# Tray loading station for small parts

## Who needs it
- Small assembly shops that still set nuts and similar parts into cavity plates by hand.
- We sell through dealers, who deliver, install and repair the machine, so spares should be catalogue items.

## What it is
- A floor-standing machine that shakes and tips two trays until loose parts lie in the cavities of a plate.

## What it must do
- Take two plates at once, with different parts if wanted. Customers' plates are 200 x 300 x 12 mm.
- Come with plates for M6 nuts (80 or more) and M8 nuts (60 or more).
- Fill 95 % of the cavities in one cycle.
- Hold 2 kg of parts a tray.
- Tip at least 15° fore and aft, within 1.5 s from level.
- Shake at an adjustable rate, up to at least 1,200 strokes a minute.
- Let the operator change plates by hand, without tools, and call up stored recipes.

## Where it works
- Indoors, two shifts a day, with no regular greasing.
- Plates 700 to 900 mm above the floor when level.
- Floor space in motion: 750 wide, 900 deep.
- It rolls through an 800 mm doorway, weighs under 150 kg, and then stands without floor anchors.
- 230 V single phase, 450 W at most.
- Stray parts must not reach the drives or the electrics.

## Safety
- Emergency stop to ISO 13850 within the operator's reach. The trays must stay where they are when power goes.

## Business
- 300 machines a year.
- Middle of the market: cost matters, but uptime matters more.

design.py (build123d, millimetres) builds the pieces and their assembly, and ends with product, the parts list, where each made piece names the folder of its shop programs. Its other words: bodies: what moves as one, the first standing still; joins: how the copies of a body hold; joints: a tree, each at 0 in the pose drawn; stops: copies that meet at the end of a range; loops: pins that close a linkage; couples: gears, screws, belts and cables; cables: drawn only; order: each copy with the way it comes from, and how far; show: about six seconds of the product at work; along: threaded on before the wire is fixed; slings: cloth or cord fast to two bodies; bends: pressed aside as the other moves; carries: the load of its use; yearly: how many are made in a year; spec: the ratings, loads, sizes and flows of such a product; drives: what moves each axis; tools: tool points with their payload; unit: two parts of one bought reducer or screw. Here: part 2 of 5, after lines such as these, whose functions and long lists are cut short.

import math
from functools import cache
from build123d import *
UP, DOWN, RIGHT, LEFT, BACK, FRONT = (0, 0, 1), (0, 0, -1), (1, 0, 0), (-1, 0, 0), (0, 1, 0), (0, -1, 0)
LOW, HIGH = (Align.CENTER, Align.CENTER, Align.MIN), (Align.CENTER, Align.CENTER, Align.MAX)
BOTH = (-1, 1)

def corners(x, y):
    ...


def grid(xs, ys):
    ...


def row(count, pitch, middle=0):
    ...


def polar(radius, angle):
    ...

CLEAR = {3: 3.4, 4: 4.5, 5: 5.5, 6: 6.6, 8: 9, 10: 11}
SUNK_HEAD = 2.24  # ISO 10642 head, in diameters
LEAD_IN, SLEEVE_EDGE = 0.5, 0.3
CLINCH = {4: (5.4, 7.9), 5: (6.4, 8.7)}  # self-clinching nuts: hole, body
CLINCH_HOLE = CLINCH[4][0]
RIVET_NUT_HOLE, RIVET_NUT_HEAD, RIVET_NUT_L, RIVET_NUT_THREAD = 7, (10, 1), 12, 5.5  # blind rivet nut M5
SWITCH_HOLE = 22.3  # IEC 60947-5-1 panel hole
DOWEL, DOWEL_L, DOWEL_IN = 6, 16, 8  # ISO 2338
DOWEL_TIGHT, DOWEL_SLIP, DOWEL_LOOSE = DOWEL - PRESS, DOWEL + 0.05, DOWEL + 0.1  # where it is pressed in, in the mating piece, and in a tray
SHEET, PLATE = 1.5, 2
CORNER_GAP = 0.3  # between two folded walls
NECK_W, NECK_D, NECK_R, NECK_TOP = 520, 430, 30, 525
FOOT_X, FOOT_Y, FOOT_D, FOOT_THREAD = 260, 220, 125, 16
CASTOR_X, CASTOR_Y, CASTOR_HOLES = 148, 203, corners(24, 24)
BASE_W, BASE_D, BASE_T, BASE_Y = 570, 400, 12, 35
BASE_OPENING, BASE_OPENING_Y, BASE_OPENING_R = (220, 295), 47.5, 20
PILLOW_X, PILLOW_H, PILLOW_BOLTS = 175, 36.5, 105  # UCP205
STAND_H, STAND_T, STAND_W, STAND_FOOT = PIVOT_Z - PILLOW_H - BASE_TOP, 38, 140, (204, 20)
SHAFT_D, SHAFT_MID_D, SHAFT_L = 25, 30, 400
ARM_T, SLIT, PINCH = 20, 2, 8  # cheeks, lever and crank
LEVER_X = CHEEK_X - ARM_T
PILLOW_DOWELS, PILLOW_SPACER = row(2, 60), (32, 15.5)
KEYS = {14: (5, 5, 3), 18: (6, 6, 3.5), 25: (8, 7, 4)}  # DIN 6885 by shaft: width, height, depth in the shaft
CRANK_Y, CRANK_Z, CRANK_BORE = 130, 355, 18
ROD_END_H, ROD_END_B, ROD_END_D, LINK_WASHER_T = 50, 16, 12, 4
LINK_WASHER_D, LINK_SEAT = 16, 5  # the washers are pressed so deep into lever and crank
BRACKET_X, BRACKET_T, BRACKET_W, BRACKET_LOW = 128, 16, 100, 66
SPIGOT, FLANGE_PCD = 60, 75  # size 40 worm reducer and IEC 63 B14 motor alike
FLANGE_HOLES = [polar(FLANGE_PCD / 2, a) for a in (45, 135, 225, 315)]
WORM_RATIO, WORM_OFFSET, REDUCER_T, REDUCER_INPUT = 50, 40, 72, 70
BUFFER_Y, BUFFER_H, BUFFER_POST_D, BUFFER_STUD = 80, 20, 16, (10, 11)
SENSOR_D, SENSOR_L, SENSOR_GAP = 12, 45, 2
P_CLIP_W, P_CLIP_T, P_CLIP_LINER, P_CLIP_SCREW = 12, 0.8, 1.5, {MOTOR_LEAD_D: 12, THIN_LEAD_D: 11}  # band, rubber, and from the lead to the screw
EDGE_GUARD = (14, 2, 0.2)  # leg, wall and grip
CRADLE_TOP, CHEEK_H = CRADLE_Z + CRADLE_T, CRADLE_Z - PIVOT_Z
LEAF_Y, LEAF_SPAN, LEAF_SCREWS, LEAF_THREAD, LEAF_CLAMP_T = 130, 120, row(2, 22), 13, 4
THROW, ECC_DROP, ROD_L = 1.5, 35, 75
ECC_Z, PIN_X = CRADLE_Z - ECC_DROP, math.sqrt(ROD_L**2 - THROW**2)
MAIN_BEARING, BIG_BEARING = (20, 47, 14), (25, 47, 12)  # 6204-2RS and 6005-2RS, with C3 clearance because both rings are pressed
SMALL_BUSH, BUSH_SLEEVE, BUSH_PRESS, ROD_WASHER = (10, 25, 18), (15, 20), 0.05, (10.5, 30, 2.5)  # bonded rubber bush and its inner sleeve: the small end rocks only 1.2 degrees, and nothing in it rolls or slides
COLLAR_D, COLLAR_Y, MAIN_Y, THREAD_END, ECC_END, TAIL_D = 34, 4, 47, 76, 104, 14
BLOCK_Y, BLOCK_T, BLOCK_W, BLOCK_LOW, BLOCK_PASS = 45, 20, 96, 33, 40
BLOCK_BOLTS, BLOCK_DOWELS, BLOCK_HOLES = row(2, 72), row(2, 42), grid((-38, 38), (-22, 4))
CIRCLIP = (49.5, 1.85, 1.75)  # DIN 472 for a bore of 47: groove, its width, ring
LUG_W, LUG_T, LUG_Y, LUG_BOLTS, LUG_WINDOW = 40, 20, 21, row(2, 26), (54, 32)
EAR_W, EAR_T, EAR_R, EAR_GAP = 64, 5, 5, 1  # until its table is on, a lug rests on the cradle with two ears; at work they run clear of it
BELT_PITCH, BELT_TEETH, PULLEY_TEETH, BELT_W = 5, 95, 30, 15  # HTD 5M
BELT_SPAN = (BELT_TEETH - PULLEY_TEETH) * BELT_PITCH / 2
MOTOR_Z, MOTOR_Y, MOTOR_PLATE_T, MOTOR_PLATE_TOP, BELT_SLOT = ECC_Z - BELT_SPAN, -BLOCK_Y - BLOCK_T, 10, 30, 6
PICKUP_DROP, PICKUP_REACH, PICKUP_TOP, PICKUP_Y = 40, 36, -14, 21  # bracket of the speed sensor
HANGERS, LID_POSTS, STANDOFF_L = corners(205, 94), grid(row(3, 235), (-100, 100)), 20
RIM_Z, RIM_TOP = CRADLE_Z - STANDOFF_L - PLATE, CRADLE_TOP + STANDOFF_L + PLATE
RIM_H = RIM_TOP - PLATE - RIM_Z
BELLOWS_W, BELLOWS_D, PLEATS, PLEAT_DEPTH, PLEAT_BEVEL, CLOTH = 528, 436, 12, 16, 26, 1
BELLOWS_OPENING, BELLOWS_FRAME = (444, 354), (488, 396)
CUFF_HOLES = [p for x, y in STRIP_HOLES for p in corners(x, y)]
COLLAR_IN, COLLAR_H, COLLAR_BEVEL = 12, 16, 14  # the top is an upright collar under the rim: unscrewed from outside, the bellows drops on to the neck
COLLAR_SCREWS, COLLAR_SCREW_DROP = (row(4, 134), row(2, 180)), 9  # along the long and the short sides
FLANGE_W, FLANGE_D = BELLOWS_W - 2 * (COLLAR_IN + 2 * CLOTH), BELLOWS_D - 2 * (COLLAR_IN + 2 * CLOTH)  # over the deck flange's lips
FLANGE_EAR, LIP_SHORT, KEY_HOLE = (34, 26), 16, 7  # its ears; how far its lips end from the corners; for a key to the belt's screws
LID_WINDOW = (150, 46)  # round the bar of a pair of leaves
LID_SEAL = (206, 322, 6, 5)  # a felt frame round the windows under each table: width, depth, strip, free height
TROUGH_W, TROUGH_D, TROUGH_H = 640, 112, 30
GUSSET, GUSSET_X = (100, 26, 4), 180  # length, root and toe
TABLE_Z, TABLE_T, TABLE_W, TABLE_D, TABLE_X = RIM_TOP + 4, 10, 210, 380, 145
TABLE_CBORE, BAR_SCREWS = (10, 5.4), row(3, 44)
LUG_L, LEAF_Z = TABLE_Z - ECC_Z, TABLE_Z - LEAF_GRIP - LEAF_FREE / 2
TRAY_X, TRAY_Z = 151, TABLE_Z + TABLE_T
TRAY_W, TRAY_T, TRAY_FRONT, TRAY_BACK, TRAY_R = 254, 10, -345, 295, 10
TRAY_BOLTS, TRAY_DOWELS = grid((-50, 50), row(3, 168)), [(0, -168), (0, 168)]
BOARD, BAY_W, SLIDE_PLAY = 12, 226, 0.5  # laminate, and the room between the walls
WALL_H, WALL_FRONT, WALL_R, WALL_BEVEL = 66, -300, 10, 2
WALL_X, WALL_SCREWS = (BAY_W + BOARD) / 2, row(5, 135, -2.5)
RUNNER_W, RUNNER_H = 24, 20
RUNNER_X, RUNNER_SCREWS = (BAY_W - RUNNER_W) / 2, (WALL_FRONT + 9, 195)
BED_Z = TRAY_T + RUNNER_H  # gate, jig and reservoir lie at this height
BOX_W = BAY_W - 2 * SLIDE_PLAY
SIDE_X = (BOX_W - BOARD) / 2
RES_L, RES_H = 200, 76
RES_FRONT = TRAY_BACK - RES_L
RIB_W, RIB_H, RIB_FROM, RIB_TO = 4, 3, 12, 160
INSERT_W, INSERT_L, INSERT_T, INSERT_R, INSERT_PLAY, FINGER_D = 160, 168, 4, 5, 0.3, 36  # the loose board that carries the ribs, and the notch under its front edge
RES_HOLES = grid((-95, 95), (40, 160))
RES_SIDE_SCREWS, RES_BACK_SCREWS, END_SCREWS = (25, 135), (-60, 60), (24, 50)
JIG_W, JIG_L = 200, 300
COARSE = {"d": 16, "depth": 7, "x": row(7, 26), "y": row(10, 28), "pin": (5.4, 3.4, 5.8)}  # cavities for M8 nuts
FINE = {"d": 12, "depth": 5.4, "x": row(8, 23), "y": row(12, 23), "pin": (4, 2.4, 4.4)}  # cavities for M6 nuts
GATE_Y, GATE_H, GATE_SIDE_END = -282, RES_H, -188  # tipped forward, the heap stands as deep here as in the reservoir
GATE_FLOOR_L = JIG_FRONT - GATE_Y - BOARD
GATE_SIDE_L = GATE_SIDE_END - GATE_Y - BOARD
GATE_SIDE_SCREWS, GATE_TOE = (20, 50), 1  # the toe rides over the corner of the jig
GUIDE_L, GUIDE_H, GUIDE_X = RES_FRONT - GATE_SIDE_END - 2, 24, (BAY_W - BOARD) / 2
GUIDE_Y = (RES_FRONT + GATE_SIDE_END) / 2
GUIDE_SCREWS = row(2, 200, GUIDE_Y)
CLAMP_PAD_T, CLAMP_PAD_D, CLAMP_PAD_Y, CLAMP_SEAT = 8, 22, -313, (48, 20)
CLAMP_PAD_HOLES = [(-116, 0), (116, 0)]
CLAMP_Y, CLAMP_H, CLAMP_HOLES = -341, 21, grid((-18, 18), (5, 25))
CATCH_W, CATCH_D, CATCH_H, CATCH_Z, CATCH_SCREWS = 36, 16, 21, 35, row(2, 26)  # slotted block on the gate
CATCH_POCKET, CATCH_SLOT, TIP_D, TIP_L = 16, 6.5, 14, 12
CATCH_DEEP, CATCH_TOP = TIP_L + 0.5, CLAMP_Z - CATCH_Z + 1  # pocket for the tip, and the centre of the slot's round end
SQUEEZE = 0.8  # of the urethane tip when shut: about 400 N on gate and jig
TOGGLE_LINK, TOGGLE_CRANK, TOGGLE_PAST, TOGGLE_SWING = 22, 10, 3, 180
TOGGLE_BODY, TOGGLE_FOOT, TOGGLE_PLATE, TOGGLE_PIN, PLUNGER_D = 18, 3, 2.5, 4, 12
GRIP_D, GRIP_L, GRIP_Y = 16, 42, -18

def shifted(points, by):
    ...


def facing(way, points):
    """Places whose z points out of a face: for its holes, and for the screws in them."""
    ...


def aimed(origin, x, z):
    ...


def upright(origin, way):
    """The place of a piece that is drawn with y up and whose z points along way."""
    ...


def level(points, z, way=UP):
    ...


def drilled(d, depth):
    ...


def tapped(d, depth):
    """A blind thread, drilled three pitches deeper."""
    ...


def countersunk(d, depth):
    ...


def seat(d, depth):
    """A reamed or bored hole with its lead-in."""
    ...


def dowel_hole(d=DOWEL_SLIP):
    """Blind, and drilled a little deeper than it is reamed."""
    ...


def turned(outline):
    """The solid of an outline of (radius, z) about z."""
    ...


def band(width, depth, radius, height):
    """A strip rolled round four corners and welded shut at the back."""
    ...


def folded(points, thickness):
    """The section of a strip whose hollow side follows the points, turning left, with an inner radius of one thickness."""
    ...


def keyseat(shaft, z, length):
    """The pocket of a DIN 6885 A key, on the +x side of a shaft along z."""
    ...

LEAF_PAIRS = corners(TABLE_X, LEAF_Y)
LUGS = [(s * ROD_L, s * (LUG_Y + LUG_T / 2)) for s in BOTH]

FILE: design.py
def make_table_lug():
    ear = CRADLE_TOP + EAR_GAP - ECC_Z
    half = [(LUG_W / 2, 0), (LUG_W / 2, ear), (EAR_W / 2, ear), (EAR_W / 2, ear + EAR_T), (LUG_W / 2, LUG_L)]
    with BuildPart() as lug:
        with BuildSketch() as outline:
            Polygon(*half, *[(-x, y) for x, y in half[::-1]], align=None)
            fillet(outline.vertices().group_by(Axis.Y)[1].sort_by(Axis.X)[1:3], EAR_R)
            Circle(LUG_W / 2)
        extrude(amount=LUG_T)
        with Locations((0, 0, LUG_T)):
            drilled(SMALL_BUSH[0], LUG_T)  # M10
        with Locations(*facing(BACK, [(x, LUG_L, LUG_T / 2) for x in LUG_BOLTS])):
            tapped(6, 18)
        with Locations(*facing(BACK, [(0, LUG_L, LUG_T / 2)])):
            dowel_hole(DOWEL_TIGHT)
    return lug.part


def make_motor_plate():
    with BuildPart() as plate:
        with BuildSketch() as outline:
            Rectangle(BLOCK_W, BELT_SPAN + MOTOR_PLATE_TOP, align=(Align.CENTER, Align.MIN))
            Circle(BLOCK_W / 2)
            with Locations((0, BELT_SPAN + MOTOR_PLATE_TOP)):  # a fork round the eccentric shaft's lock nut
                SlotCenterToCenter(2 * MOTOR_PLATE_TOP + BELT_SLOT, BLOCK_PASS, rotation=90, mode=Mode.SUBTRACT)
            fillet(outline.vertices().group_by(Axis.Y)[-1], 6)
            with Locations((0, BELT_SPAN)):
                with Locations(*BLOCK_HOLES):  # loosened, the motor is pulled down until the belt has 60 N a strand
                    SlotCenterToCenter(BELT_SLOT, CLEAR[6], rotation=90, mode=Mode.SUBTRACT)
        extrude(amount=MOTOR_PLATE_T)
        with Locations(*facing(DOWN, [(0, 0, 0)])):
            seat(SPIGOT, MOTOR_PLATE_T)
        with Locations(*level(FLANGE_HOLES, MOTOR_PLATE_T)):
            countersunk(5, MOTOR_PLATE_T)
    return plate.part


PICKUP_HOLES = [(x, y) for x, y in BLOCK_HOLES if y < PICKUP_TOP]


def make_sensor_bracket():
    """Its back lies on z = 0 of the bearing block's face, about the shaft."""
    with BuildPart() as bracket:
        with BuildSketch(Plane.YZ):
            add(folded([(-PICKUP_DROP + PLATE, PICKUP_REACH), (-PICKUP_DROP + PLATE, PLATE), (PICKUP_TOP, PLATE)], PLATE))
        extrude(amount=BLOCK_W / 2, both=True)
        with BuildSketch():
            Circle(BLOCK_PASS / 2)
            with Locations(*PICKUP_HOLES):
                Circle(CLEAR[6] / 2)
        extrude(amount=PLATE, mode=Mode.SUBTRACT)
        with Locations(*facing(FRONT, [(0, -PICKUP_DROP, PICKUP_Y)])):
            drilled(SENSOR_D + 0.4, PLATE)
    return bracket.part


TABLE_SCREWS = shifted(grid(BAR_SCREWS, (-LEAF_Y, LEAF_Y)), (TABLE_X - TRAY_X, 0))
TABLE_LUG = (ROD_L - TRAY_X, LUG_Y + LUG_T / 2)
TABLE_LUG_BOLTS = [(TABLE_LUG[0] + x, TABLE_LUG[1]) for x in LUG_BOLTS]


def make_table():
    """About the middle of its tray."""
    with BuildPart() as table:
        with BuildSketch():
            with Locations((TABLE_X - TRAY_X, 0)):
                RectangleRounded(TABLE_W, TABLE_D, 10)
        extrude(amount=TABLE_T)
        with Locations(*level(TABLE_SCREWS, TABLE_T)):
            drilled(CLEAR[5], TABLE_T)
            drilled(*TABLE_CBORE)
        with Locations(*level(TABLE_LUG_BOLTS, TABLE_T)):
            countersunk(6, TABLE_T)
        with Locations(*level(TRAY_BOLTS, TABLE_T)):
            drilled(6, TABLE_T)  # M6
        for points, d in ((TRAY_DOWELS, DOWEL_TIGHT), ([TABLE_LUG], DOWEL_SLIP)):
            with Locations(*level(points, TABLE_T)):
                seat(d, TABLE_T)
    return table.part


def round_collar(out, z):
    """Places on the four lips of the deck flange, so far outside them."""
    return [upright((x, s * (FLANGE_D / 2 + out), z), (0, s, 0)) for s in BOTH for x in COLLAR_SCREWS[0]] + [upright((s * (FLANGE_W / 2 + out), y, z), (s, 0, 0)) for s in BOTH for y in COLLAR_SCREWS[1]]


LIP_HOLES = [(round_collar(0, -COLLAR_SCREW_DROP), CLINCH_HOLE), (facing(FRONT, [(x, -FLANGE_D / 2, ECC_Z + y - RIM_Z) for x, y in BLOCK_HOLES if y > 0]), KEY_HOLE)]


def make_deck_flange():
    """Its lips turn down into the bellows' collar."""
    with BuildPart() as flange:
        with BuildSketch():
            Rectangle(FLANGE_W - 4 * PLATE, FLANGE_D - 4 * PLATE)
        extrude(amount=PLATE)
        for plane, across, along in ((Plane.YZ, FLANGE_D / 2 - PLATE, FLANGE_W), (Plane.XZ, FLANGE_W / 2 - PLATE, FLANGE_D)):
            with BuildSketch(plane):
                add(folded([(across, -COLLAR_H), (across, 0), (-across, 0), (-across, -COLLAR_H)], PLATE))
            extrude(amount=along / 2 - LIP_SHORT, both=True)
        with BuildSketch():
            RectangleRounded(*BELLOWS_OPENING, 8)
            with Locations(*[(x + math.copysign(6, x), y) for x, y in HANGERS]):
                RectangleRounded(*FLANGE_EAR, 5, mode=Mode.SUBTRACT)
            with Locations(*HANGERS):
                Circle(CLEAR[5] / 2)
        extrude(amount=PLATE, mode=Mode.SUBTRACT)
        for places, d in LIP_HOLES:
            with Locations(*places):
                drilled(d, PLATE)
    return flange.part


def make_rim_skirt():
    return band(NECK_W, NECK_D, NECK_R, RIM_H)


def make_rim_lid():
    with BuildPart() as lid:
        with BuildSketch():
            RectangleRounded(NECK_W, NECK_D, NECK_R)
            with Locations(*LEAF_PAIRS):
                RectangleRounded(*LID_WINDOW, 3, mode=Mode.SUBTRACT)
            with Locations(*LUGS):
                RectangleRounded(*LUG_WINDOW, 3, mode=Mode.SUBTRACT)
            with Locations(*LID_POSTS):
                Circle(CLEAR[4] / 2, mode=Mode.SUBTRACT)
        extrude(amount=PLATE)
    return lid.part


def make_trough():
    """Catches what has dropped between the trays and runs off the lid when the deck tips back."""
    w, d, inset = TROUGH_W / 2 - SHEET, TROUGH_D / 2 - SHEET, SHEET + CORNER_GAP
    with BuildPart() as trough:
        with BuildSketch(Plane.YZ):
            add(folded([(-d, TROUGH_H), (-d, SHEET), (d, SHEET), (d, TROUGH_H)], SHEET))
        extrude(amount=w - inset, both=True)
        with BuildSketch(Plane.XZ):
            add(folded([(-w, TROUGH_H), (-w, SHEET), (w, SHEET), (w, TROUGH_H)], SHEET))
        extrude(amount=d - inset, both=True)
    return trough.part


def make_gusset():
    length, root, toe = GUSSET
    with BuildPart() as gusset:
        with BuildSketch():
            Polygon((0, 0), (0, -root), (length, -toe), (length, 0), align=None)
        extrude(amount=PLATE)
    return gusset.part


# ---------------------------------------------------------------- Trays

TRAY_WALL_SCREWS = grid((-WALL_X, WALL_X), WALL_SCREWS)
TRAY_RUNNER_SCREWS = grid((-RUNNER_X, RUNNER_X), RUNNER_SCREWS)
TRAY_GUIDE_SCREWS = grid((-GUIDE_X, GUIDE_X), GUIDE_SCREWS)
TRAY_PAD_SCREWS = shifted(CLAMP_PAD_HOLES, (0, CLAMP_PAD_Y))
TRAY_CLAMP_SCREWS = shifted(CLAMP_HOLES, (0, CLAMP_Y))


def make_tray_base():
    with BuildPart() as base:
        with BuildSketch() as outline:
            with Locations((0, (TRAY_FRONT + TRAY_BACK) / 2)):
                Rectangle(TRAY_W, TRAY_BACK - TRAY_FRONT)
            fillet(outline.vertices().group_by(Axis.Y)[0], TRAY_R)
        extrude(amount=TRAY_T)
        with Locations(*level(TRAY_BOLTS, TRAY_T)):
            countersunk(6, TRAY_T)
        with Locations(*level(TRAY_DOWELS, 0, DOWN)):
            seat(DOWEL_LOOSE, TRAY_T)
        with Locations(*level(TRAY_WALL_SCREWS + TRAY_RUNNER_SCREWS + TRAY_GUIDE_SCREWS, 0, DOWN)):
            countersunk(4, TRAY_T)
        with Locations(*level(TRAY_PAD_SCREWS + TRAY_CLAMP_SCREWS, TRAY_T)):
            drilled(4, TRAY_T)  # M4
    return base.part


def make_tray_wall():
    """x runs along the tray and y up."""
    with BuildPart() as board:
        with BuildSketch() as outline:
            Polygon((WALL_FRONT, 0), (TRAY_BACK, 0), (TRAY_BACK, WALL_H), (WALL_FRONT, WALL_H), align=None)
            fillet(outline.vertices().group_by(Axis.X)[0].sort_by(Axis.Y)[-1], WALL_R)
        extrude(amount=BOARD)
        chamfer([e for e in board.edges().filter_by(Plane.XY) if e.center().Y > 1 and e.center().X < TRAY_BACK - 1], WALL_BEVEL)
        with Locations(*facing(FRONT, [(y, 0, BOARD / 2) for y in WALL_SCREWS])):
            tapped(4, 12)
    return board.part


RUNNER_TAPS = grid([0], RUNNER_SCREWS) + [(x - RUNNER_X, RES_FRONT + y) for x, y in RES_HOLES if x > 0]
RUNNER_HOLES = grid([GUIDE_X - RUNNER_X], GUIDE_SCREWS)


def make_runner():
    """All holes go through, so that it serves either side, turned over."""
    with BuildPart() as runner:
        with BuildSketch():
            with Locations((0, (WALL_FRONT + TRAY_BACK) / 2)):
                Rectangle(RUNNER_W, TRAY_BACK - WALL_FRONT)
            with Locations(*RUNNER_TAPS):
                Circle(2, mode=Mode.SUBTRACT)  # M4
            with Locations(*RUNNER_HOLES):
                Circle(CLEAR[4] / 2, mode=Mode.SUBTRACT)
        extrude(amount=RUNNER_H)
    return runner.part


def make_guide_strip():
    with BuildPart() as strip:
        Box(GUIDE_L, GUIDE_H, BOARD, align=(Align.CENTER, Align.MIN, Align.MIN))
        with Locations(*facing(FRONT, [(y - GUIDE_Y, 0, BOARD / 2) for y in GUIDE_SCREWS])):
            tapped(4, 12)
    return strip.part


def make_clamp_pad():
    with BuildPart() as pad:
        with BuildSketch() as outline:
            Rectangle(TRAY_W, CLAMP_PAD_D)
            with Locations((0, -CLAMP_PAD_D / 2)):
                Rectangle(*CLAMP_SEAT, align=(Align.CENTER, Align.MAX))
            fillet(outline.vertices().group_by(Axis.Y)[0] + outline.vertices().group_by(Axis.Y)[1], 5)
        extrude(amount=CLAMP_PAD_T)
        with Locations(*level(CLAMP_PAD_HOLES, CLAMP_PAD_T)):
            countersunk(4, CLAMP_PAD_T)
        with Locations(*level(shifted(TRAY_CLAMP_SCREWS, (0, -CLAMP_PAD_Y)), CLAMP_PAD_T)):
            drilled(CLEAR[4], CLAMP_PAD_T)
    return pad.part


def box_floor(length, side_screws, end_screws):
    """The floor of a gate or reservoir, from its open edge at y = 0 to the end wall."""
    with BuildPart() as board:
        Box(BOX_W, length, BOARD, align=(Align.CENTER, Align.MIN, Align.MIN))
        with Locations(*level(grid((-SIDE_X, SIDE_X), side_screws), 0, DOWN)):
            countersunk(4, BOARD)
        for at in facing(BACK, [(x, length, BOARD / 2) for x in end_screws]):
            with Locations(at):
                tapped(4, 10)
    return board.part


def box_side(sole, height, side_screws):
    """From the end wall at x = 0, along the points of its sole; it stands on the floor at y = 0."""
    with BuildPart() as board:
        with BuildSketch():
            Polygon((0, 0), *sole, (sole[-1][0], height - BOARD), (0, height - BOARD), align=None)
        extrude(amount=BOARD)
        with Locations(*facing(LEFT, [(0, z - BOARD, BOARD / 2) for z in END_SCREWS])):
            tapped(4, 10)
        with Locations(*facing(FRONT, [(x, 0, BOARD / 2) for x in side_screws])):
            tapped(4, 10)
    return board.part


def end_holes(floor_screws):
    return grid((-SIDE_X, SIDE_X), END_SCREWS) + grid(floor_screws, [BOARD / 2])


def make_reservoir_floor():
    """The jig closes the front of its recess; with the jig out, a finger in the notch lifts the rib insert."""
    with BuildPart() as board:
        add(box_floor(RES_L - BOARD, RES_SIDE_SCREWS, RES_BACK_SCREWS))
        with Locations(*level(RES_HOLES, BOARD)):
            countersunk(4, BOARD)
        with BuildSketch(Plane.XY.offset(BOARD)) as recess:
            Rectangle(INSERT_W + 2 * INSERT_PLAY, INSERT_L + 2 * INSERT_PLAY, align=(Align.CENTER, Align.MIN))
            fillet(recess.vertices().group_by(Axis.Y)[-1], INSERT_R)
        extrude(amount=-INSERT_T, mode=Mode.SUBTRACT)
        Cylinder(FINGER_D / 2, BOARD, align=LOW, mode=Mode.SUBTRACT)
    return board.part


def rib_insert(cavities):
    """The ribs stand between the jig's columns, so that each lane feeds one."""
    ribs = [(a + b) / 2 for a, b in zip(cavities["x"], cavities["x"][1:])]
    with BuildPart() as insert:
        with BuildSketch() as outline:
            Rectangle(INSERT_W, INSERT_L, align=(Align.CENTER, Align.MIN))
            fillet(outline.vertices().group_by(Axis.Y)[-1], INSERT_R)
        extrude(amount=INSERT_T)
        with BuildSketch(Plane.XY.offset(INSERT_T)):
            with Locations(*grid(ribs, [(RIB_FROM + RIB_TO) / 2])):
                SlotOverall(RIB_TO - RIB_FROM, RIB_W, rotation=90)
        extrude(amount=RIB_H)
    return insert.part


def make_coarse_rib_insert():
    return rib_insert(COARSE)


def make_fine_rib_insert():
    return rib_insert(FINE)


def make_reservoir_side():
    with BuildPart() as board:
        add(box_side([(RES_L - BOARD, 0)], RES_H, [RES_L - BOARD - y for y in RES_SIDE_SCREWS]))
        chamfer(board.edges().filter_by(Axis.Y).group_by(Axis.X)[-1], WALL_BEVEL)
    return board.part


def make_reservoir_back():
    with BuildPart() as board:
        Box(BOX_W, RES_H, BOARD, align=(Align.CENTER, Align.MIN, Align.MIN))
        with Locations(*level(end_holes(RES_BACK_SCREWS), BOARD)):
            countersunk(4, BOARD)
    return board.part


def make_gate_floor():
    """It runs on under the front, and shows its edge there."""
    return box_floor(GATE_FLOOR_L + BOARD, [GATE_FLOOR_L - x for x in GATE_SIDE_SCREWS], [])


def make_gate_side():
    return box_side([(GATE_FLOOR_L, 0), (GATE_SIDE_L, GATE_TOE)], GATE_H, GATE_SIDE_SCREWS)


CATCH_HOLES = grid(CATCH_SCREWS, [CATCH_Z - BED_Z + CATCH_H - 7])


def make_gate_front():
    with BuildPart() as board:
        with Locations((0, BOARD)):
            Box(BOX_W, GATE_H - BOARD, BOARD, align=(Align.CENTER, Align.MIN, Align.MIN))
        with Locations(*level(end_holes([]), BOARD)):
            countersunk(4, BOARD)
        with Locations(*level(CATCH_HOLES, 0, DOWN)):
            countersunk(4, BOARD)
    return board.part


def make_catch_block():
    """Its back lies on z = 0; it drops over the clamp's tip, so that the clamp also draws the gate open."""
    with BuildPart() as block:
        Box(CATCH_W, CATCH_H, CATCH_D, align=(Align.CENTER, Align.MIN, Align.MIN))
        Box(CATCH_POCKET, CATCH_H, CATCH_DEEP, align=(Align.CENTER, Align.MIN, Align.MIN), mode=Mode.SUBTRACT)
        with BuildSketch():
            SlotCenterToCenter(2 * CATCH_TOP, CATCH_SLOT, rotation=90)
        extrude(amount=CATCH_D, mode=Mode.SUBTRACT)
        with Locations(*level(shifted(CATCH_HOLES, (0, BED_Z - CATCH_Z)), 0, DOWN)):
            tapped(4, 10)
    return block.part


def jig(cavities):
    with BuildPart() as plate:
        Box(JIG_W, JIG_L, BOARD, align=LOW)
        with Locations(*level(grid(cavities["x"], cavities["y"]), BOARD)):
            seat(cavities["d"], cavities["depth"])
        root, tip, height = cavities["pin"]
        with Locations(*level(grid(cavities["x"], cavities["y"]), BOARD - cavities["depth"])):
            Cone(root / 2, tip / 2, height, align=LOW)
    return plate.part


def make_coarse_jig():
    return jig(COARSE)


def make_fine_jig():
    return jig(FINE)


# ---------------------------------------------------------------- Standard parts

SOCKET = {3: 2.5, 4: 3, 5: 4, 6: 5, 8: 6, 10: 8}
CAP_HEAD = {3: 5.5, 4: 7, 5: 8.5, 6: 10, 8: 13, 10: 16}
NUTS = {4: (7, 3.2), 5: (8, 4.7), 6: (10, 5.2), 8: (13, 6.8), 12: (18, 10.8), 16: (24, 14.8)}  # across flats, height
LOCKING_NUTS = {4: 5, 5: 6.2}  # overall height
WASHERS = {6: (6.4, 12, 1.6), 10: (10.5, 20, 2)}
SENSOR_NUT, PILLOW_SCREW_L = (15, 2.5), 35


def hexagon(across, height):
    with BuildPart() as prism:
        with BuildSketch():
            RegularPolygon(across / 2, 6, major_radius=False)
        extrude(amount=height)
    return prism.part


def socket(key, top, depth):
    with Locations((0, 0, top - depth)):
        add(hexagon(key, depth), mode=Mode.SUBTRACT)


def shank(d, length):
    return [(0, -length), (0.38 * d, -length), (d / 2, 0.12 * d - length)]


def ring(bore, outside, height):
    return turned([(bore / 2, 0), (outside / 2, 0), (outside / 2, height), (bore / 2, height)])


@cache
def make_cap_screw(d, length):
    r = CAP_HEAD[d] / 2
    with BuildPart() as screw:
        add(turned(shank(d, length) + [(d / 2, 0), (r, 0), (r, 0.9 * d), (0.9 * r, d), (0, d)]))
        socket(SOCKET[d], d, 0.55 * d)
    return screw.part


@cache
def make_button_screw(d, length):
    r, height = 0.95 * d, 0.55 * d
    with BuildPart() as screw:
        with BuildSketch(Plane.XZ):
            with BuildLine():
                Polyline((0.4 * d, height), (0, height), *shank(d, length), (d / 2, 0), (r, 0), (r, 0.15 * height))
                RadiusArc((r, 0.15 * height), (0.4 * d, height), -1.2 * d)
            make_face()
        revolve(axis=Axis.Z)
        socket(0.62 * d, height, 0.6 * height)
    return screw.part


@cache
def make_sunk_screw(d, length):
    with BuildPart() as screw:
        add(turned(shank(d, length) + [(d / 2, (1 - SUNK_HEAD) * d / 2), (SUNK_HEAD * d / 2, 0), (0, 0)]))
        socket(0.62 * d, 0, 0.44 * d)
    return screw.part


@cache
def make_set_screw(d, length):
    with BuildPart() as screw:
        add(turned(shank(d, length) + [(d / 2, 0), (0, 0)]))
        socket(d / 2, 0, 0.39 * length)
    return screw.part


SHOULDER = ROD_END_B + LINK_WASHER_T + LINK_SEAT


@cache
def make_shoulder_screw():
    """ISO 7379, 12 x 25 with M10."""
    r = ROD_END_D / 2
    with BuildPart() as screw:
        add(turned(shank(10, 16) + [(5, -3), (3.95, -3), (3.95, 0), (r - 0.3, 0), (r, 0.3), (r, SHOULDER), (9, SHOULDER), (9, SHOULDER + 7.3), (8.3, SHOULDER + 8), (0, SHOULDER + 8)]))
        socket(6, SHOULDER + 8, 4.9)
    return screw.part


def hex_nut(d, across, height):
    r, corner, c = across / 2, 0.58 * across, 0.06 * across
    with BuildPart() as nut:
        add(hexagon(across, height))
        add(turned([(d / 2, 0), (r - 0.05, 0), (corner, c), (corner, height - c), (r - 0.05, height), (d / 2, height)]), mode=Mode.INTERSECT)
    return nut.part


@cache
def make_nut(d):
    return hex_nut(d, *NUTS[d])


@cache
def make_thin_nut(d):
    return hex_nut(d, NUTS[d][0], d / 2)


@cache
def make_sensor_nut():
    return hex_nut(SENSOR_D, *SENSOR_NUT)


@cache
def make_locking_nut(d):
    across, height = NUTS[d]
    top = LOCKING_NUTS[d]
    with BuildPart() as nut:
        add(make_nut(d))
        add(turned([(d / 2, height), (0.47 * across, height), (0.4 * across, top), (d / 2, top)]))
    return nut.part


def make_rivet_nut():
    (head, head_h), r, neck, start = RIVET_NUT_HEAD, RIVET_NUT_HOLE / 2 - 0.05, 2.8, RIVET_NUT_THREAD - RIVET_NUT_L
    return turned([(2.5, -RIVET_NUT_L), (r - 0.4, -RIVET_NUT_L), (r, 0.4 - RIVET_NUT_L), (r, 0), (head / 2, 0), (head / 2, head_h), (neck, head_h), (neck, start), (2.5, start)])


STUD_FLANGE, STUD_L = (5.5, 1), 10


@cache
def make_earth_stud():
    """ISO 13918 PT, M4; it is shot on to the sheet at z = 0 and leaves no mark outside."""
    flange, height = STUD_FLANGE
    return turned([(0, 0), (flange / 2, 0), (flange / 2, height), (1.8, height), (1.8, 2), (2, 2), (2, STUD_L - 0.4), (1.6, STUD_L), (0, STUD_L)])


def clip_axis(d):
    """Where a lead runs through its clip, along y."""
    return -P_CLIP_SCREW[d], 0, d / 2 + P_CLIP_LINER + P_CLIP_T


@cache
def make_p_clip(d):
    x, y, r = clip_axis(d)
    with BuildPart() as band:
        with BuildSketch(Plane.XZ):
            Polygon((x, 0), (6, 0), (6, 2 * P_CLIP_T), (x, 2 * P_CLIP_T), align=None)
            with Locations((x, r)):
                Circle(r)
                Circle(r - P_CLIP_T, mode=Mode.SUBTRACT)
        extrude(amount=P_CLIP_W / 2, both=True)
        Hole(2.65)
    return band.part


@cache
def make_clip_liner(d):
    with BuildPart() as liner:
        with Locations(upright(clip_axis(d), BACK)):
            Cylinder(d / 2 + P_CLIP_LINER, P_CLIP_W + 2.4)
            Cylinder(d / 2, 2 * P_CLIP_W, mode=Mode.SUBTRACT)
    return liner.part


EDGE_GUARD_L = BASE_OPENING[1] - 2 * BASE_OPENING_R


def make_edge_guard():
    """It runs along y, and is pushed over an edge at x = 0."""
    leg, wall, grip = EDGE_GUARD
    with BuildPart() as guard:
        with BuildSketch(Plane.XZ):
            with Locations((-leg, 0)):
                RectangleRounded(leg + wall, BASE_T + 2 * wall, 1.5, align=(Align.MIN, Align.CENTER))
            Rectangle(leg, BASE_T - 2 * grip, align=(Align.MAX, Align.CENTER), mode=Mode.SUBTRACT)
        extrude(amount=EDGE_GUARD_L / 2, both=True)
    return guard.part


@cache
def make_washer(d):
    return ring(*WASHERS[d])


@cache
def make_pillow_screw():
    """M10 x 35 with a captive washer, whose underside lies on z = 0."""
    bore, outside, height = WASHERS[10]
    with BuildPart() as screw:
        with Locations((0, 0, height)):
            add(make_cap_screw(10, PILLOW_SCREW_L))
        Cylinder(outside / 2, height, align=LOW)
    return screw.part


@cache
def make_clinch_nut(d=4):
    hole, body = CLINCH[d]
    return turned([(d / 2, -0.9), (hole / 2, -0.9), (hole / 2, 0), (body / 2, 0), (body / 2, 2), (d / 2, 2)])


@cache
def make_dowel():
    r = DOWEL / 2
    return turned([(0, 0), (r - 0.6, 0), (r, 0.6), (r, DOWEL_L - 0.6), (r - 0.6, DOWEL_L), (0, DOWEL_L)])


def make_key(shaft, length):
    width, height, depth = KEYS[shaft]
    with BuildPart() as key:
        with BuildSketch():
            SlotOverall(length, width)
        extrude(amount=height)
    return key.part


@cache
def make_standoff():
    with BuildPart() as standoff:
        add(hexagon(7, STANDOFF_L))
        add(turned(shank(4, 8) + [(2, 0), (0, 0)]))
        with Locations((0, 0, STANDOFF_L)):
            drilled(4, 8)
    return standoff.part


def make_hanger_spacer():
    return ring(5.3, 10, STANDOFF_L)


RACE = {MAIN_BEARING: 28.6, BIG_BEARING: 32}


def make_inner_ring(bearing):
    return ring(bearing[0], RACE[bearing], bearing[2])


def make_outer_ring(bearing):
    r, R, width = RACE[bearing] / 2 + 0.05, bearing[1] / 2, bearing[2]
    return turned([(r, 0.3), (R - 3, 0.3), (R - 3, 0), (R, 0), (R, width), (R - 3, width), (R - 3, width - 0.3), (r, width - 0.3)])


def make_bush_sleeve():
    return ring(SMALL_BUSH[0] + 0.1, *BUSH_SLEEVE)


def make_rubber_bush():
    r, R, width = BUSH_SLEEVE[0] / 2 + 0.02, SMALL_BUSH[1] / 2, SMALL_BUSH[2]
    return turned([(r, 1), (R - 2, 1), (R - 2, 0), (R, 0), (R, width), (R - 2, width), (R - 2, width - 1), (r, width - 1)])


def make_rod_washer():
    return ring(*ROD_WASHER)


def make_circlip():
    groove, groove_w, thickness = CIRCLIP
    width, lug, gap, hole = 4.4, 6.4, 7.3, 2.5
    with BuildPart() as clip:
        with BuildSketch():
            Circle(groove / 2)
            with Locations((0, -0.2 * width)):
                Circle(groove / 2 - 0.8 * width, mode=Mode.SUBTRACT)
            with Locations((0, -groove / 2)):
                Rectangle(gap + 4 * hole, lug + 0.7, align=(Align.CENTER, Align.MIN))
                Rectangle(gap, groove, mode=Mode.SUBTRACT)
            Circle(groove / 2, mode=Mode.INTERSECT)
            with Locations(*[(s * (gap / 2 + hole), lug - groove / 2 - 0.6 * hole) for s in BOTH]):
                Circle(hole / 2, mode=Mode.SUBTRACT)
        extrude(amount=thickness)
    return clip.part


SHAFT_NUT = 9.5


def make_shaft_nut():
    """KMK 4: its narrow face bears on the inner ring alone, and a grub screw in its rim presses a steel insert on to the thread."""
    with BuildPart() as nut:
        add(turned([(10, 0), (13, 0), (16, 1.7), (16, SHAFT_NUT), (10, SHAFT_NUT)]))
        with PolarLocations(16, 4):
            Box(4, 4, SHAFT_NUT, align=LOW, mode=Mode.SUBTRACT)
        with Locations(aimed((*polar(16, 45), SHAFT_NUT - 3), UP, (1, 1, 0))):
            socket(2.5, 0, 2.5)
    return nut.part


# ---------------------------------------------------------------- Bought units: floor and tilt axis

FOOT_STUD, FOOT_HEX = 115, 54  # screwed right in, the pads hang 8 above the floor and the castors roll


@cache
def make_foot():
    r, stud = FOOT_D / 2, FOOT_THREAD / 2
    with BuildPart() as foot:
        add(turned([(0, 0), (r - 2, 0), (r, 2), (r, 19), (r - 3, 22), (45, 23), (44, 32), (41, 34), (27, 36), (24, 44), (stud, 44), (stud, FOOT_STUD - 1.5), (stud - 1.5, FOOT_STUD), (0, FOOT_STUD)]))
        with Locations((0, 0, 44)):
            add(hexagon(NUTS[FOOT_THREAD][0], FOOT_HEX - 44))
        with PolarLocations(53, 2):  # for floor anchors
            Cylinder(5, 30, align=LOW, mode=Mode.SUBTRACT)
    return foot.part


CASTOR_PLATE, CASTOR_H, WHEEL_D, WHEEL_W, WHEEL_HUB, CASTOR_TRAIL = 2, 70, 50, 20, 25, 23
WHEEL_AT = (-CASTOR_TRAIL, 0, WHEEL_D / 2 - CASTOR_H)


@cache
def make_castor_plate():
    with BuildPart() as plate:
        with BuildSketch():
            RectangleRounded(60, 60, 5)
            with Locations(*CASTOR_HOLES):
                Circle(3.1, mode=Mode.SUBTRACT)
        extrude(amount=-CASTOR_PLATE)
        add(turned([(0, -14), (6, -14), (6, -12.1), (4, -12.1), (4, -5.9), (18, -5.9), (14, -CASTOR_PLATE), (0, -CASTOR_PLATE)]))  # upper race and king pin
    return plate.part


@cache
def make_castor_fork():
    with BuildPart() as fork:
        with BuildSketch(Plane.XZ):
            Polygon((20, -10), (-20, -10), (-31, WHEEL_AT[2]), (-18, WHEEL_AT[2] - 6), (20, -18), align=None)
            with Locations(WHEEL_AT[::2]):
                Circle(8)
        extrude(amount=WHEEL_HUB / 2 + 2, both=True)
        with Locations((0, 0, -12)):
            Box(80, WHEEL_HUB, CASTOR_H, align=HIGH, mode=Mode.SUBTRACT)
        add(turned([(0, -10), (20, -10), (18, -6), (0, -6)]))  # lower race
        drilled(8.2, 12)
        with Locations(upright(WHEEL_AT, FRONT)):
            Cylinder(3, WHEEL_HUB + 12)
            with Locations((0, 0, WHEEL_HUB / 2 + 2), (0, 0, -WHEEL_HUB / 2 - 6)):
                add(hexagon(10, 4))
    return fork.part

@cache
def make_castor_wheel():
    with BuildPart() as wheel:
        with Locations(upright(WHEEL_AT, FRONT)):
            Cylinder(WHEEL_D / 2, WHEEL_W)
        fillet(wheel.edges().filter_by(GeomType.CIRCLE), 3)
        with Locations(upright(WHEEL_AT, FRONT)):
            Cylinder(7, WHEEL_HUB - 0.4)
            Cylinder(3.1, WHEEL_HUB, mode=Mode.SUBTRACT)
    return wheel.part


PILLOW_FOOT, PILLOW_SEAT, PILLOW_RIM, PILLOW_RING = 15, 52, 33.7, (-14.3, 19.8)
PILLOW_AXIS = upright((0, 0, PILLOW_H), FRONT)
GRUBS = [Rot(0, 0, a) * aimed((SHAFT_D / 2 + 6, 0, PILLOW_RING[1] - 5), UP, RIGHT) for a in (30, 150)]


@cache
def make_pillow_housing():
    hub = 34.5
    with BuildPart() as housing:
        with BuildSketch():
            RectangleRounded(STAND_W, STAND_T, 11)
            with Locations(*grid(row(2, PILLOW_BOLTS), [0])):
                SlotOverall(18, 13, mode=Mode.SUBTRACT)
        extrude(amount=PILLOW_FOOT)
        with BuildSketch(Plane.XZ):
            with Locations((0, PILLOW_H)):
                Circle(hub)
            Polygon((-1.12 * hub, PILLOW_FOOT), (1.12 * hub, PILLOW_FOOT), (hub, PILLOW_H), (-hub, PILLOW_H), align=None)
        extrude(amount=11.5, both=True)
        with Locations((0, 0, PILLOW_H)):
            Cylinder(3.5, hub + 7, align=LOW)  # grease nipple
            Sphere(PILLOW_SEAT / 2 + 0.02, mode=Mode.SUBTRACT)
        with Locations(*level(grid(PILLOW_DOWELS, [0]), 0, DOWN)):
            dowel_hole(DOWEL_LOOSE)
    return housing.part


@cache
def make_pillow_outer_ring():
    with BuildPart() as outer:
        Sphere(PILLOW_SEAT / 2)
        Cylinder(PILLOW_SEAT, 17, mode=Mode.INTERSECT)
        Hole(PILLOW_RIM / 2 + 0.05)
    return outer.part


@cache
def make_pillow_inner_ring():
    with BuildPart() as inner:
        with Locations((0, 0, PILLOW_RING[0])):
            add(ring(SHAFT_D, PILLOW_RIM, PILLOW_RING[1] - PILLOW_RING[0]))
        with Locations(*GRUBS):
            drilled(6, 8)
    return inner.part


BALL_D, ROD_END_THREAD = 22.2, 22


@cache
def make_rod_end():
    with BuildPart() as body:
        with Locations(upright((0, 0, 0), FRONT)):
            Cylinder(15, 12)
        fillet(body.edges().filter_by(GeomType.CIRCLE), 1.8)
        with Locations((0, 0, -ROD_END_H)):
            Cylinder(8.75, ROD_END_H - 13, align=LOW)
            add(hexagon(19, 6.5))
            Cylinder(ROD_END_D / 2, ROD_END_THREAD, align=LOW, mode=Mode.SUBTRACT)
        Sphere(BALL_D / 2 + 0.03, mode=Mode.SUBTRACT)
    return body.part


@cache
def make_rod_end_ball():
    with BuildPart() as ball:
        Sphere(BALL_D / 2)
        Cylinder(BALL_D, ROD_END_B, mode=Mode.INTERSECT)
        Hole(ROD_END_D / 2)
    return ball.part


WORM = aimed((REDUCER_INPUT, -WORM_OFFSET, -REDUCER_T / 2), UP, LEFT)  # on the reducer's input flange, z into it
WHEEL_R, WORM_R, OUTPUT_L, CRANK_KEY = 31, 8.5, BRACKET_X + BRACKET_T - LEVER_X, 18
STEPPER_S, STEPPER_L, STEPPER_FLANGE, STEPPER_SHAFT, STEPPER_PILOT = 56.4, 56, 5, (8, 21), 38.1  # NEMA 23
STEPPER_HOLES, BRAKE_L, ENCODER_L = corners(23.57, 23.57), 34, 20


def make_reducer_case():
    """NMRV 040; its output face lies on z = 0."""
    with BuildPart() as case:
        with BuildSketch() as outline:
            Polygon((-50, -71.5), (50, -71.5), (50, 50), (-50, 50), align=None)
            fillet(outline.vertices(), 12)
        extrude(amount=-REDUCER_T)
        Cylinder(SPIGOT / 2 - 0.02, 2.5, align=LOW)
        with Locations(WORM):
            Cylinder(24, REDUCER_INPUT - 50, align=LOW)
            Box(STEPPER_S + 4, STEPPER_S + 4, 10, align=LOW)
            Cylinder(STEPPER_PILOT / 2 + 0.02, 2, align=LOW, mode=Mode.SUBTRACT)
            Cylinder(WORM_R + 0.05, REDUCER_INPUT + 42, align=LOW, mode=Mode.SUBTRACT)
            with Locations(*STEPPER_HOLES):
                Cylinder(2.5, 10, align=LOW, mode=Mode.SUBTRACT)
        with Locations((0, 0, -REDUCER_T / 2)):
            Cylinder(WHEEL_R + 2, 22.2, mode=Mode.SUBTRACT)
            Cylinder(15.05, REDUCER_T + 5, mode=Mode.SUBTRACT)
        with Locations(*FLANGE_HOLES):
            drilled(6, 12)
    return case.part


def make_reducer_wheel():
    """Worm wheel, hollow hub and plug-in output shaft."""
    r, middle = CRANK_BORE / 2, -REDUCER_T / 2
    with BuildPart() as wheel:
        add(turned([(0, -REDUCER_T), (15, -REDUCER_T), (15, middle - 11), (WHEEL_R, middle - 11), (WHEEL_R, middle + 11), (15, middle + 11), (15, 2.5), (11.75, 2.5), (11.75, OUTPUT_L - ARM_T), (r, OUTPUT_L - ARM_T),
                    (r, OUTPUT_L - LEAD_IN), (r - LEAD_IN, OUTPUT_L), (0, OUTPUT_L)]))
        add(keyseat(CRANK_BORE, OUTPUT_L - ARM_T / 2, CRANK_KEY), mode=Mode.SUBTRACT)
    return wheel.part


def keyed_shaft(d, length, key, top, play=0):
    """A motor's shaft end along +z, with its key toward +x."""
    with BuildPart() as end:
        Cylinder(d / 2 + play, length, align=LOW)
        Box(top + play, key + 2 * play, length, align=(Align.MIN, Align.CENTER, Align.MIN))
    return end.part


def make_reducer_worm():
    with BuildPart() as worm:
        with Locations((0, 0, 3)):
            Cylinder(WORM_R, REDUCER_INPUT + 38.9, align=LOW)
        add(keyed_shaft(STEPPER_SHAFT[0], STEPPER_SHAFT[1], 3, 5.2, 0.01), mode=Mode.SUBTRACT)
    return worm.part


def make_stepper():
    with BuildPart() as case:
        Box(STEPPER_S, STEPPER_S, STEPPER_L, align=HIGH)
        chamfer(case.edges().filter_by(Axis.Z), 2)
        with Locations(*[(1.2 * x, 1.2 * y, -STEPPER_FLANGE) for x, y in STEPPER_HOLES]):  # room for the screws' heads
            Box(19, 19, STEPPER_L, align=HIGH, mode=Mode.SUBTRACT)
        Cylinder(STEPPER_PILOT / 2, 1.6, align=LOW)
        with Locations(*STEPPER_HOLES):
            drilled(5.1, STEPPER_FLANGE)
        Hole(STEPPER_SHAFT[0] / 2 + 0.05)
        with Locations((0, 0, -STEPPER_L / 2)):
            Cylinder(17.2, STEPPER_L - 29.8, mode=Mode.SUBTRACT)
    return case.part


def make_stepper_rotor():
    d, length = STEPPER_SHAFT
    with BuildPart() as rotor:
        Cylinder(d / 2, STEPPER_L + BRAKE_L + 8, align=HIGH)
        Cylinder(d / 2, 3, align=LOW)
        with Locations((0, 0, 3)):
            add(keyed_shaft(d, length - 3, 3, 5.2))
        with Locations((0, 0, -STEPPER_L / 2)):
            Cylinder(17, STEPPER_L - 30)
    return rotor.part


def make_brake():
    r = STEPPER_SHAFT[0] / 2 + 0.05
    return turned([(r, 0), (r, -BRAKE_L), (26, -BRAKE_L), (28, 2 - BRAKE_L), (28, -12), (26, -12), (26, -8), (28, -8), (28, 0)])


def make_encoder():
    r = STEPPER_SHAFT[0] / 2 + 0.05
    return turned([(r, 0), (r, -9), (0, -9), (0, -ENCODER_L), (23, -ENCODER_L), (25, 2 - ENCODER_L), (25, 0)])


def make_buffer_stud():
    return turned(shank(6, 18) + [(3, 0), (12.2, 0), (12.2, 2), (0, 2)])


def make_buffer():
    return turned([(0, 2), (12.5, 2), (12.5, BUFFER_H - 1), (11.5, BUFFER_H), (0, BUFFER_H)])


def make_sensor():
    """Its face lies on z = 0."""
    r = SENSOR_D / 2
    return turned([(0, 0), (r - 0.7, 0), (r - 0.7, -1), (r, -1), (r, 5 - SENSOR_L), (r - 1, 5 - SENSOR_L), (r - 2, -SENSOR_L), (0, -SENSOR_L)])


def pleated(inset):
    """Folds between a crest with bevelled corners and a valley with nearly sharp ones: the corners show diamonds."""
    height = RIM_Z - NECK_TOP
    pitch = (height - COLLAR_H) / (2 * PLEATS)
    rows = [(k * pitch, *((0, PLEAT_BEVEL) if k % 2 else (PLEAT_DEPTH, 8))) for k in range(2 * PLEATS)] + [(z, COLLAR_IN, COLLAR_BEVEL) for z in (height - COLLAR_H, height)]
    with BuildPart() as folds:
        for z, depth, bevel in rows:
            with BuildSketch(Plane.XY.offset(z)) as section:
                Rectangle(BELLOWS_W - 2 * (depth + inset), BELLOWS_D - 2 * (depth + inset))
                chamfer(section.vertices(), bevel)
        loft(ruled=True)
    return folds.part


def make_bellows():
    """Its collar has a stiffener bonded in, and its lower cuff lies flat on the neck."""
    with BuildPart() as bellows:
        add(pleated(0))
        add(pleated(2 * CLOTH), mode=Mode.SUBTRACT)
        with BuildSketch() as cuff:
            Rectangle(BELLOWS_W - 2 * (PLEAT_DEPTH - 1), BELLOWS_D - 2 * (PLEAT_DEPTH - 1))
            chamfer(cuff.vertices(), 9)
            RectangleRounded(*BELLOWS_OPENING, 8, mode=Mode.SUBTRACT)
            with Locations(*CUFF_HOLES):
                Circle(CLEAR[4] / 2, mode=Mode.SUBTRACT)
        extrude(amount=CLOTH)
        with Locations(*round_collar(2 * CLOTH, RIM_Z - NECK_TOP - COLLAR_SCREW_DROP)):
            drilled(CLEAR[4], 2 * CLOTH)
    return bellows.part


def make_lid_seal():
    width, depth, strip, height = LID_SEAL
    with BuildPart() as seal:  # the table presses it down by 1
        with BuildSketch():
            Rectangle(width, depth)
            Rectangle(width - 2 * strip, depth - 2 * strip, mode=Mode.SUBTRACT)
        extrude(amount=height)
    return seal.part


# ---------------------------------------------------------------- Bought units: shake drive

MOTOR_D, MOTOR_L, MOTOR_SHAFT, MOTOR_KEY, COWL_L, MOTOR_FINS = 122, 190, (11, 23), (4, 7), 49, -33  # IEC 63
MOTOR_GLAND = (-54, 78, -83)


def make_motor():
    with BuildPart() as housing:
        with BuildSketch(Plane.XY.offset(MOTOR_FINS)):
            Circle(0.44 * MOTOR_D)
            with PolarLocations(0.45 * MOTOR_D, 24):
                Rectangle(0.1 * MOTOR_D - 0.1, 2.5)
        extrude(amount=COWL_L - MOTOR_L - MOTOR_FINS)
        add(turned([(0, 2.5), (SPIGOT / 2 - 0.02, 2.5), (SPIGOT / 2 - 0.02, 0), (45, 0), (45, MOTOR_FINS), (0.48 * MOTOR_D, MOTOR_FINS), (0.48 * MOTOR_D, MOTOR_FINS - 14), (0, MOTOR_FINS - 14)]))
        with Locations((0, 104, MOTOR_GLAND[2])):  # terminal box and its lid
            Box(80, 56, 80, align=(Align.CENTER, Align.MAX, Align.CENTER))
            Box(84, 8, 84, align=(Align.CENTER, Align.MAX, Align.CENTER))
        with Locations(aimed(MOTOR_GLAND, UP, RIGHT)):
            add(hexagon(19, 14))
        with Locations(*FLANGE_HOLES):
            drilled(5, 10)
        Hole(MOTOR_SHAFT[0] / 2 + 0.1)
        with Locations((0, 0, MOTOR_GLAND[2])):
            Cylinder(27.3, 70.2, mode=Mode.SUBTRACT)
    return housing.part


def make_motor_cowl():
    with BuildPart() as cowl:
        add(turned([(0, -MOTOR_L), (55, -MOTOR_L), (MOTOR_D / 2, 6 - MOTOR_L), (MOTOR_D / 2, COWL_L - MOTOR_L), (59, COWL_L - MOTOR_L), (59, 7 - MOTOR_L), (54, 2 - MOTOR_L), (0, 2 - MOTOR_L)]))
        with BuildSketch(Plane.XY.offset(-MOTOR_L)):
            with PolarLocations(32, 12):
                SlotOverall(34, 5)
        extrude(amount=2, mode=Mode.SUBTRACT)
    return cowl.part


def make_motor_rotor():
    d, length = MOTOR_SHAFT
    with BuildPart() as rotor:
        Cylinder(d / 2, MOTOR_L - 14, align=HIGH)
        Cylinder(d / 2, 4, align=LOW)
        with Locations((0, 0, 4)):
            add(keyed_shaft(d, length - 4, *MOTOR_KEY))
        with Locations((0, 0, MOTOR_GLAND[2])):
            Cylinder(27, 70)
        with Locations((0, 0, 24 - MOTOR_L)):  # fan
            Cylinder(12, 20)
            with PolarLocations(27, 7):
                Box(34, 3, 20)
    return rotor.part


PULLEY_R, PULLEY_HUB, PULLEY_FACE, PULLEY_FLANGE, PULLEY_SCREW = 23.3, (33, 8), 17, (51, 1.5), 6
PITCH_R = PULLEY_TEETH * BELT_PITCH / (2 * math.pi)
BELT_Y = THREAD_END + PULLEY_FLANGE[1] + PULLEY_FACE / 2
PULLEY_L = PULLEY_HUB[1] + 2 * PULLEY_FLANGE[1] + PULLEY_FACE


def pulley_screw(bore):
    return aimed((0, bore / 2 + PULLEY_SCREW, PULLEY_HUB[1] / 2), UP, BACK)


def make_pulley(bore, key, top, flanged):
    """Only the upper one has flanges, so that the belt slides off the motor's."""
    (hub, hub_l), (flange, flange_t) = PULLEY_HUB, PULLEY_FLANGE
    with BuildPart() as pulley:
        Cylinder(hub / 2, hub_l, align=LOW)
        with BuildSketch(Plane.XY.offset(hub_l)):
            Circle(PULLEY_R)
            with PolarLocations(PULLEY_R, PULLEY_TEETH):
                SlotOverall(4.32, 3.2, mode=Mode.SUBTRACT)
        extrude(amount=PULLEY_FACE + 2 * flange_t)
        if flanged:
            with Locations((0, 0, hub_l), (0, 0, hub_l + flange_t + PULLEY_FACE)):
                Cylinder(flange / 2, flange_t, align=LOW)
        add(keyed_shaft(bore, 30, key, top), mode=Mode.SUBTRACT)
        with Locations(aimed((0, hub / 2, hub_l / 2), UP, BACK)):
            drilled(5, hub / 2)
    return pulley.part


def on_belt(along, out):
    """A point of the loop, clockwise from the first pulley, and how far outside the pitch line."""
    half = BELT_TEETH * BELT_PITCH / 2
    side, along = (1, along) if along % (2 * half) < half else (-1, along % (2 * half) - half)
    x, y = polar(PITCH_R + out, 90 - math.degrees(max(along - BELT_SPAN, 0) / PITCH_R))
    return BELT_SPAN / 2 + side * (x + min(along, BELT_SPAN) - BELT_SPAN / 2), side * y


def make_belt():
    tooth = [(-1.8, -0.6), (-1.35, -1.6), (-0.6, -2.45), (0.6, -2.45), (1.35, -1.6), (1.8, -0.6)]
    with BuildPart() as belt:
        with BuildSketch():
            with Locations((BELT_SPAN / 2, 0)):
                SlotCenterToCenter(BELT_SPAN, 2 * (PITCH_R + 1.2))
            Polygon(*[on_belt((k * BELT_PITCH + u) % (BELT_TEETH * BELT_PITCH), h) for k in range(BELT_TEETH) for u, h in tooth][::-1], align=None, mode=Mode.SUBTRACT)
        extrude(amount=BELT_W / 2, both=True)
    return belt.part


# ---------------------------------------------------------------- Bought units: toggle clamp, about its handle's pivot, pushing toward +y

TOGGLE_B = polar(TOGGLE_CRANK, TOGGLE_PAST)
TOGGLE_C = TOGGLE_B[0] + math.sqrt(TOGGLE_LINK**2 - TOGGLE_B[1] ** 2)
TOGGLE_IN = TOGGLE_BODY / 2 + 0.1  # inside of the handle's plates
TOGGLE_MID = TOGGLE_IN + TOGGLE_PLATE + 0.1  # inside of the links
TOGGLE_OUT = TOGGLE_MID + TOGGLE_PLATE + 0.04
BRIDGE, PLUNGER_NOSE, TIP_END = (8, 6), TOGGLE_C + 4, GATE_Y - CLAMP_Y + SQUEEZE
TOGGLE_TOP = CLAMP_H - BRIDGE[1]  # the open handle lies on the body


def toggle_pin(y, z, half, headed=True):
    with Locations(upright((0, y, z), RIGHT)):
        Cylinder(TOGGLE_PIN / 2, 2 * half)
        if headed:
            with Locations((0, 0, -half - 0.5), (0, 0, half + 0.5)):
                Cylinder(TOGGLE_PIN / 2 + 1, 1)


@cache
def make_clamp_body():
    with BuildPart() as body:
        with BuildSketch(Plane.XY.offset(-CLAMP_H)):
            with Locations((0, 14)):
                RectangleRounded(46, 32, 3)
            with Locations((0, GRIP_Y + BRIDGE[0] / 2)):  # the shut handle stops on this tongue
                Rectangle(10, 20, align=(Align.CENTER, Align.MIN))
            with Locations(*CLAMP_HOLES):
                Circle(CLEAR[4] / 2, mode=Mode.SUBTRACT)
        extrude(amount=TOGGLE_FOOT)
        with BuildSketch(Plane.YZ) as side:
            Polygon((-2, -CLAMP_H), (22, -CLAMP_H), (22, TOGGLE_TOP), (-6, TOGGLE_TOP), (-6, -8), align=None)
            fillet(side.vertices().group_by(Axis.X)[0], 5)
            with Locations((20, 0)):
                SlotOverall(21, TOGGLE_PIN + 0.4, mode=Mode.SUBTRACT)
        extrude(amount=TOGGLE_BODY / 2, both=True)
        toggle_pin(0, 0, TOGGLE_IN + TOGGLE_PLATE, headed=False)
        with Locations(upright((0, 0, 0), BACK)):
            Cylinder(PLUNGER_D / 2 + 0.04, 50, mode=Mode.SUBTRACT)
    return body.part


@cache
def make_clamp_plunger():
    # The spindle screws in and out of the plunger to set the squeeze, and its nut locks it; the two are drawn as one
    with BuildPart() as plunger:
        with Locations(upright((0, 0, 0), BACK)):
            add(turned([(0, 2), (PLUNGER_D / 2, 2), (PLUNGER_D / 2, PLUNGER_NOSE), (3, PLUNGER_NOSE), (3, TIP_END - 4), (0, TIP_END - 4)]))
        toggle_pin(TOGGLE_C, 0, TOGGLE_OUT)
    return plunger.part


def make_clamp_tip():
    return turned([(3, 0), (TIP_D / 2, 0), (TIP_D / 2, TIP_L - 1), (TIP_D / 2 - 1, TIP_L), (0, TIP_L), (0, TIP_L - 4), (3, TIP_L - 4)])


@cache
def make_clamp_handle():
    with BuildPart() as handle:
        with BuildSketch(Plane.YZ):
            for a, b in (((0, 0), TOGGLE_B), ((0, 0), (-10, -9)), ((-10, -9), (GRIP_Y, -13)), ((GRIP_Y, -13), (GRIP_Y, 4 - CLAMP_H))):
                SlotCenterPoint((Vector(a) + Vector(b)) / 2, b, BRIDGE[0])
            Circle(TOGGLE_PIN / 2 + 0.04, mode=Mode.SUBTRACT)
        extrude(amount=TOGGLE_IN + TOGGLE_PLATE, both=True)
        toggle_pin(*TOGGLE_B, TOGGLE_OUT)
        Box(2 * TOGGLE_IN, 80, 80, mode=Mode.SUBTRACT)
        with Locations((0, GRIP_Y, -CLAMP_H)):
            Box(2 * (TOGGLE_IN + TOGGLE_PLATE), *BRIDGE, align=LOW)
            Box(8, 5, GRIP_L - 6, align=HIGH)
    return handle.part


@cache
def make_clamp_grip():
    with BuildPart() as grip:
        Cylinder(GRIP_D / 2, GRIP_L, align=HIGH)
        fillet(grip.edges().filter_by(GeomType.CIRCLE), 5)
        with Locations(*[(0, 0, z) for z in row(3, 9, -GRIP_L / 2)]):  # finger ribs stand between these hollows
            Torus(GRIP_D / 2 + 5, 5.8, mode=Mode.SUBTRACT)
        Box(8, 5, GRIP_L - 8, align=HIGH, mode=Mode.SUBTRACT)
    return grip.part


@cache
def make_clamp_link():
    with BuildPart() as link:
        with BuildSketch(Plane.YZ):
            SlotCenterPoint((Vector(TOGGLE_B) + Vector(TOGGLE_C, 0)) / 2, (TOGGLE_C, 0), 8)
            with Locations(TOGGLE_B, (TOGGLE_C, 0)):
                Circle(TOGGLE_PIN / 2 + 0.04, mode=Mode.SUBTRACT)
        extrude(amount=TOGGLE_PLATE / 2, both=True)
    return link.part


# ---------------------------------------------------------------- Bought units: controls and electrics

LEGEND, SWITCH_D, SWITCH_NUT, SWITCH_BARREL, SWITCH_DEPTH, BEZEL = 1, 22, 5, 18, 52, (29.5, 11)
BUTTON_D, SCREEN_BODY, SCREEN_T, SCREEN_CHIN, DISPLAY, DISPLAY_Y = 22.5, (190, 136, 28), 6, 22, (154, 86), 8


@cache
def make_switch_head():
    r, height = BEZEL[0] / 2, BEZEL[1]
    return turned([(0, -SWITCH_BARREL), (SWITCH_D / 2, -SWITCH_BARREL), (SWITCH_D / 2, 0), (r, 0), (r, height - 2.2), (r - 2.2, height), (BUTTON_D / 2 + 0.1, height), (BUTTON_D / 2 + 0.1, 5), (0, 5)])


@cache
def make_switch_nut():
    with BuildPart() as nut:
        add(ring(SWITCH_D, 28, SWITCH_NUT))
        with PolarLocations(14, 12):
            Cylinder(1, SWITCH_NUT, align=LOW, mode=Mode.SUBTRACT)
    return nut.part


@cache
def make_contact_block():
    with BuildPart() as block:
        with Locations((0, 0, 4 - SWITCH_BARREL)):
            Box(30, 38, 10, align=HIGH)
            Box(20, 36, SWITCH_DEPTH - SWITCH_BARREL + 4, align=HIGH)
            drilled(SWITCH_D, 4)
        with Locations(*level(corners(5, 12), -SWITCH_DEPTH, DOWN)):  # terminal screws
            drilled(6, 2)
    return block.part


def make_button():
    with BuildPart() as button:
        with Locations((0, 0, 5)):
            Cylinder(BUTTON_D / 2, BEZEL[1] - 3, align=LOW)
        fillet(button.edges().sort_by(Axis.Z)[-1], 1.5)
    return button.part


def make_stop_button():
    with BuildPart() as head:
        with Locations((0, 0, 22)):
            Cylinder(20, 15, align=LOW)
        fillet(head.edges().sort_by(Axis.Z)[-1], 6)
        with Locations((0, 0, 5)):
            Cylinder(BUTTON_D / 2, 17, align=LOW)
    return head.part


def make_selector_knob():
    with BuildPart() as knob:
        with Locations((0, 0, 5)):
            Cylinder(BUTTON_D / 2, BEZEL[1] - 4.5, align=LOW)
        with BuildSketch(Plane.XY.offset(BEZEL[1] + 0.3)):
            RectangleRounded(8, 30, 3.5, rotation=-45)
        extrude(amount=14, taper=3)
    return knob.part


def make_legend(d):
    return ring(SWITCH_HOLE, d, LEGEND)


def make_stop_guard():
    """A round plate with a three-sided lip under the mushroom."""
    with BuildPart() as guard:
        with BuildSketch():
            RegularPolygon(27, 6, major_radius=False)
            RegularPolygon(24.5, 6, major_radius=False, mode=Mode.SUBTRACT)
        extrude(amount=34)
        split(bisect_by=Plane(origin=(0, -4, 0), z_dir=(0, 4, 3)), keep=Keep.BOTTOM)
        add(make_legend(62))
    return guard.part


CLIP_SCREW = 8
SCREEN_CLIPS = [aimed((s * SCREEN_BODY[0] / 2, y, -SHEET), (s, 0, 0), UP) for s in BOTH for y in (-45, 45)]
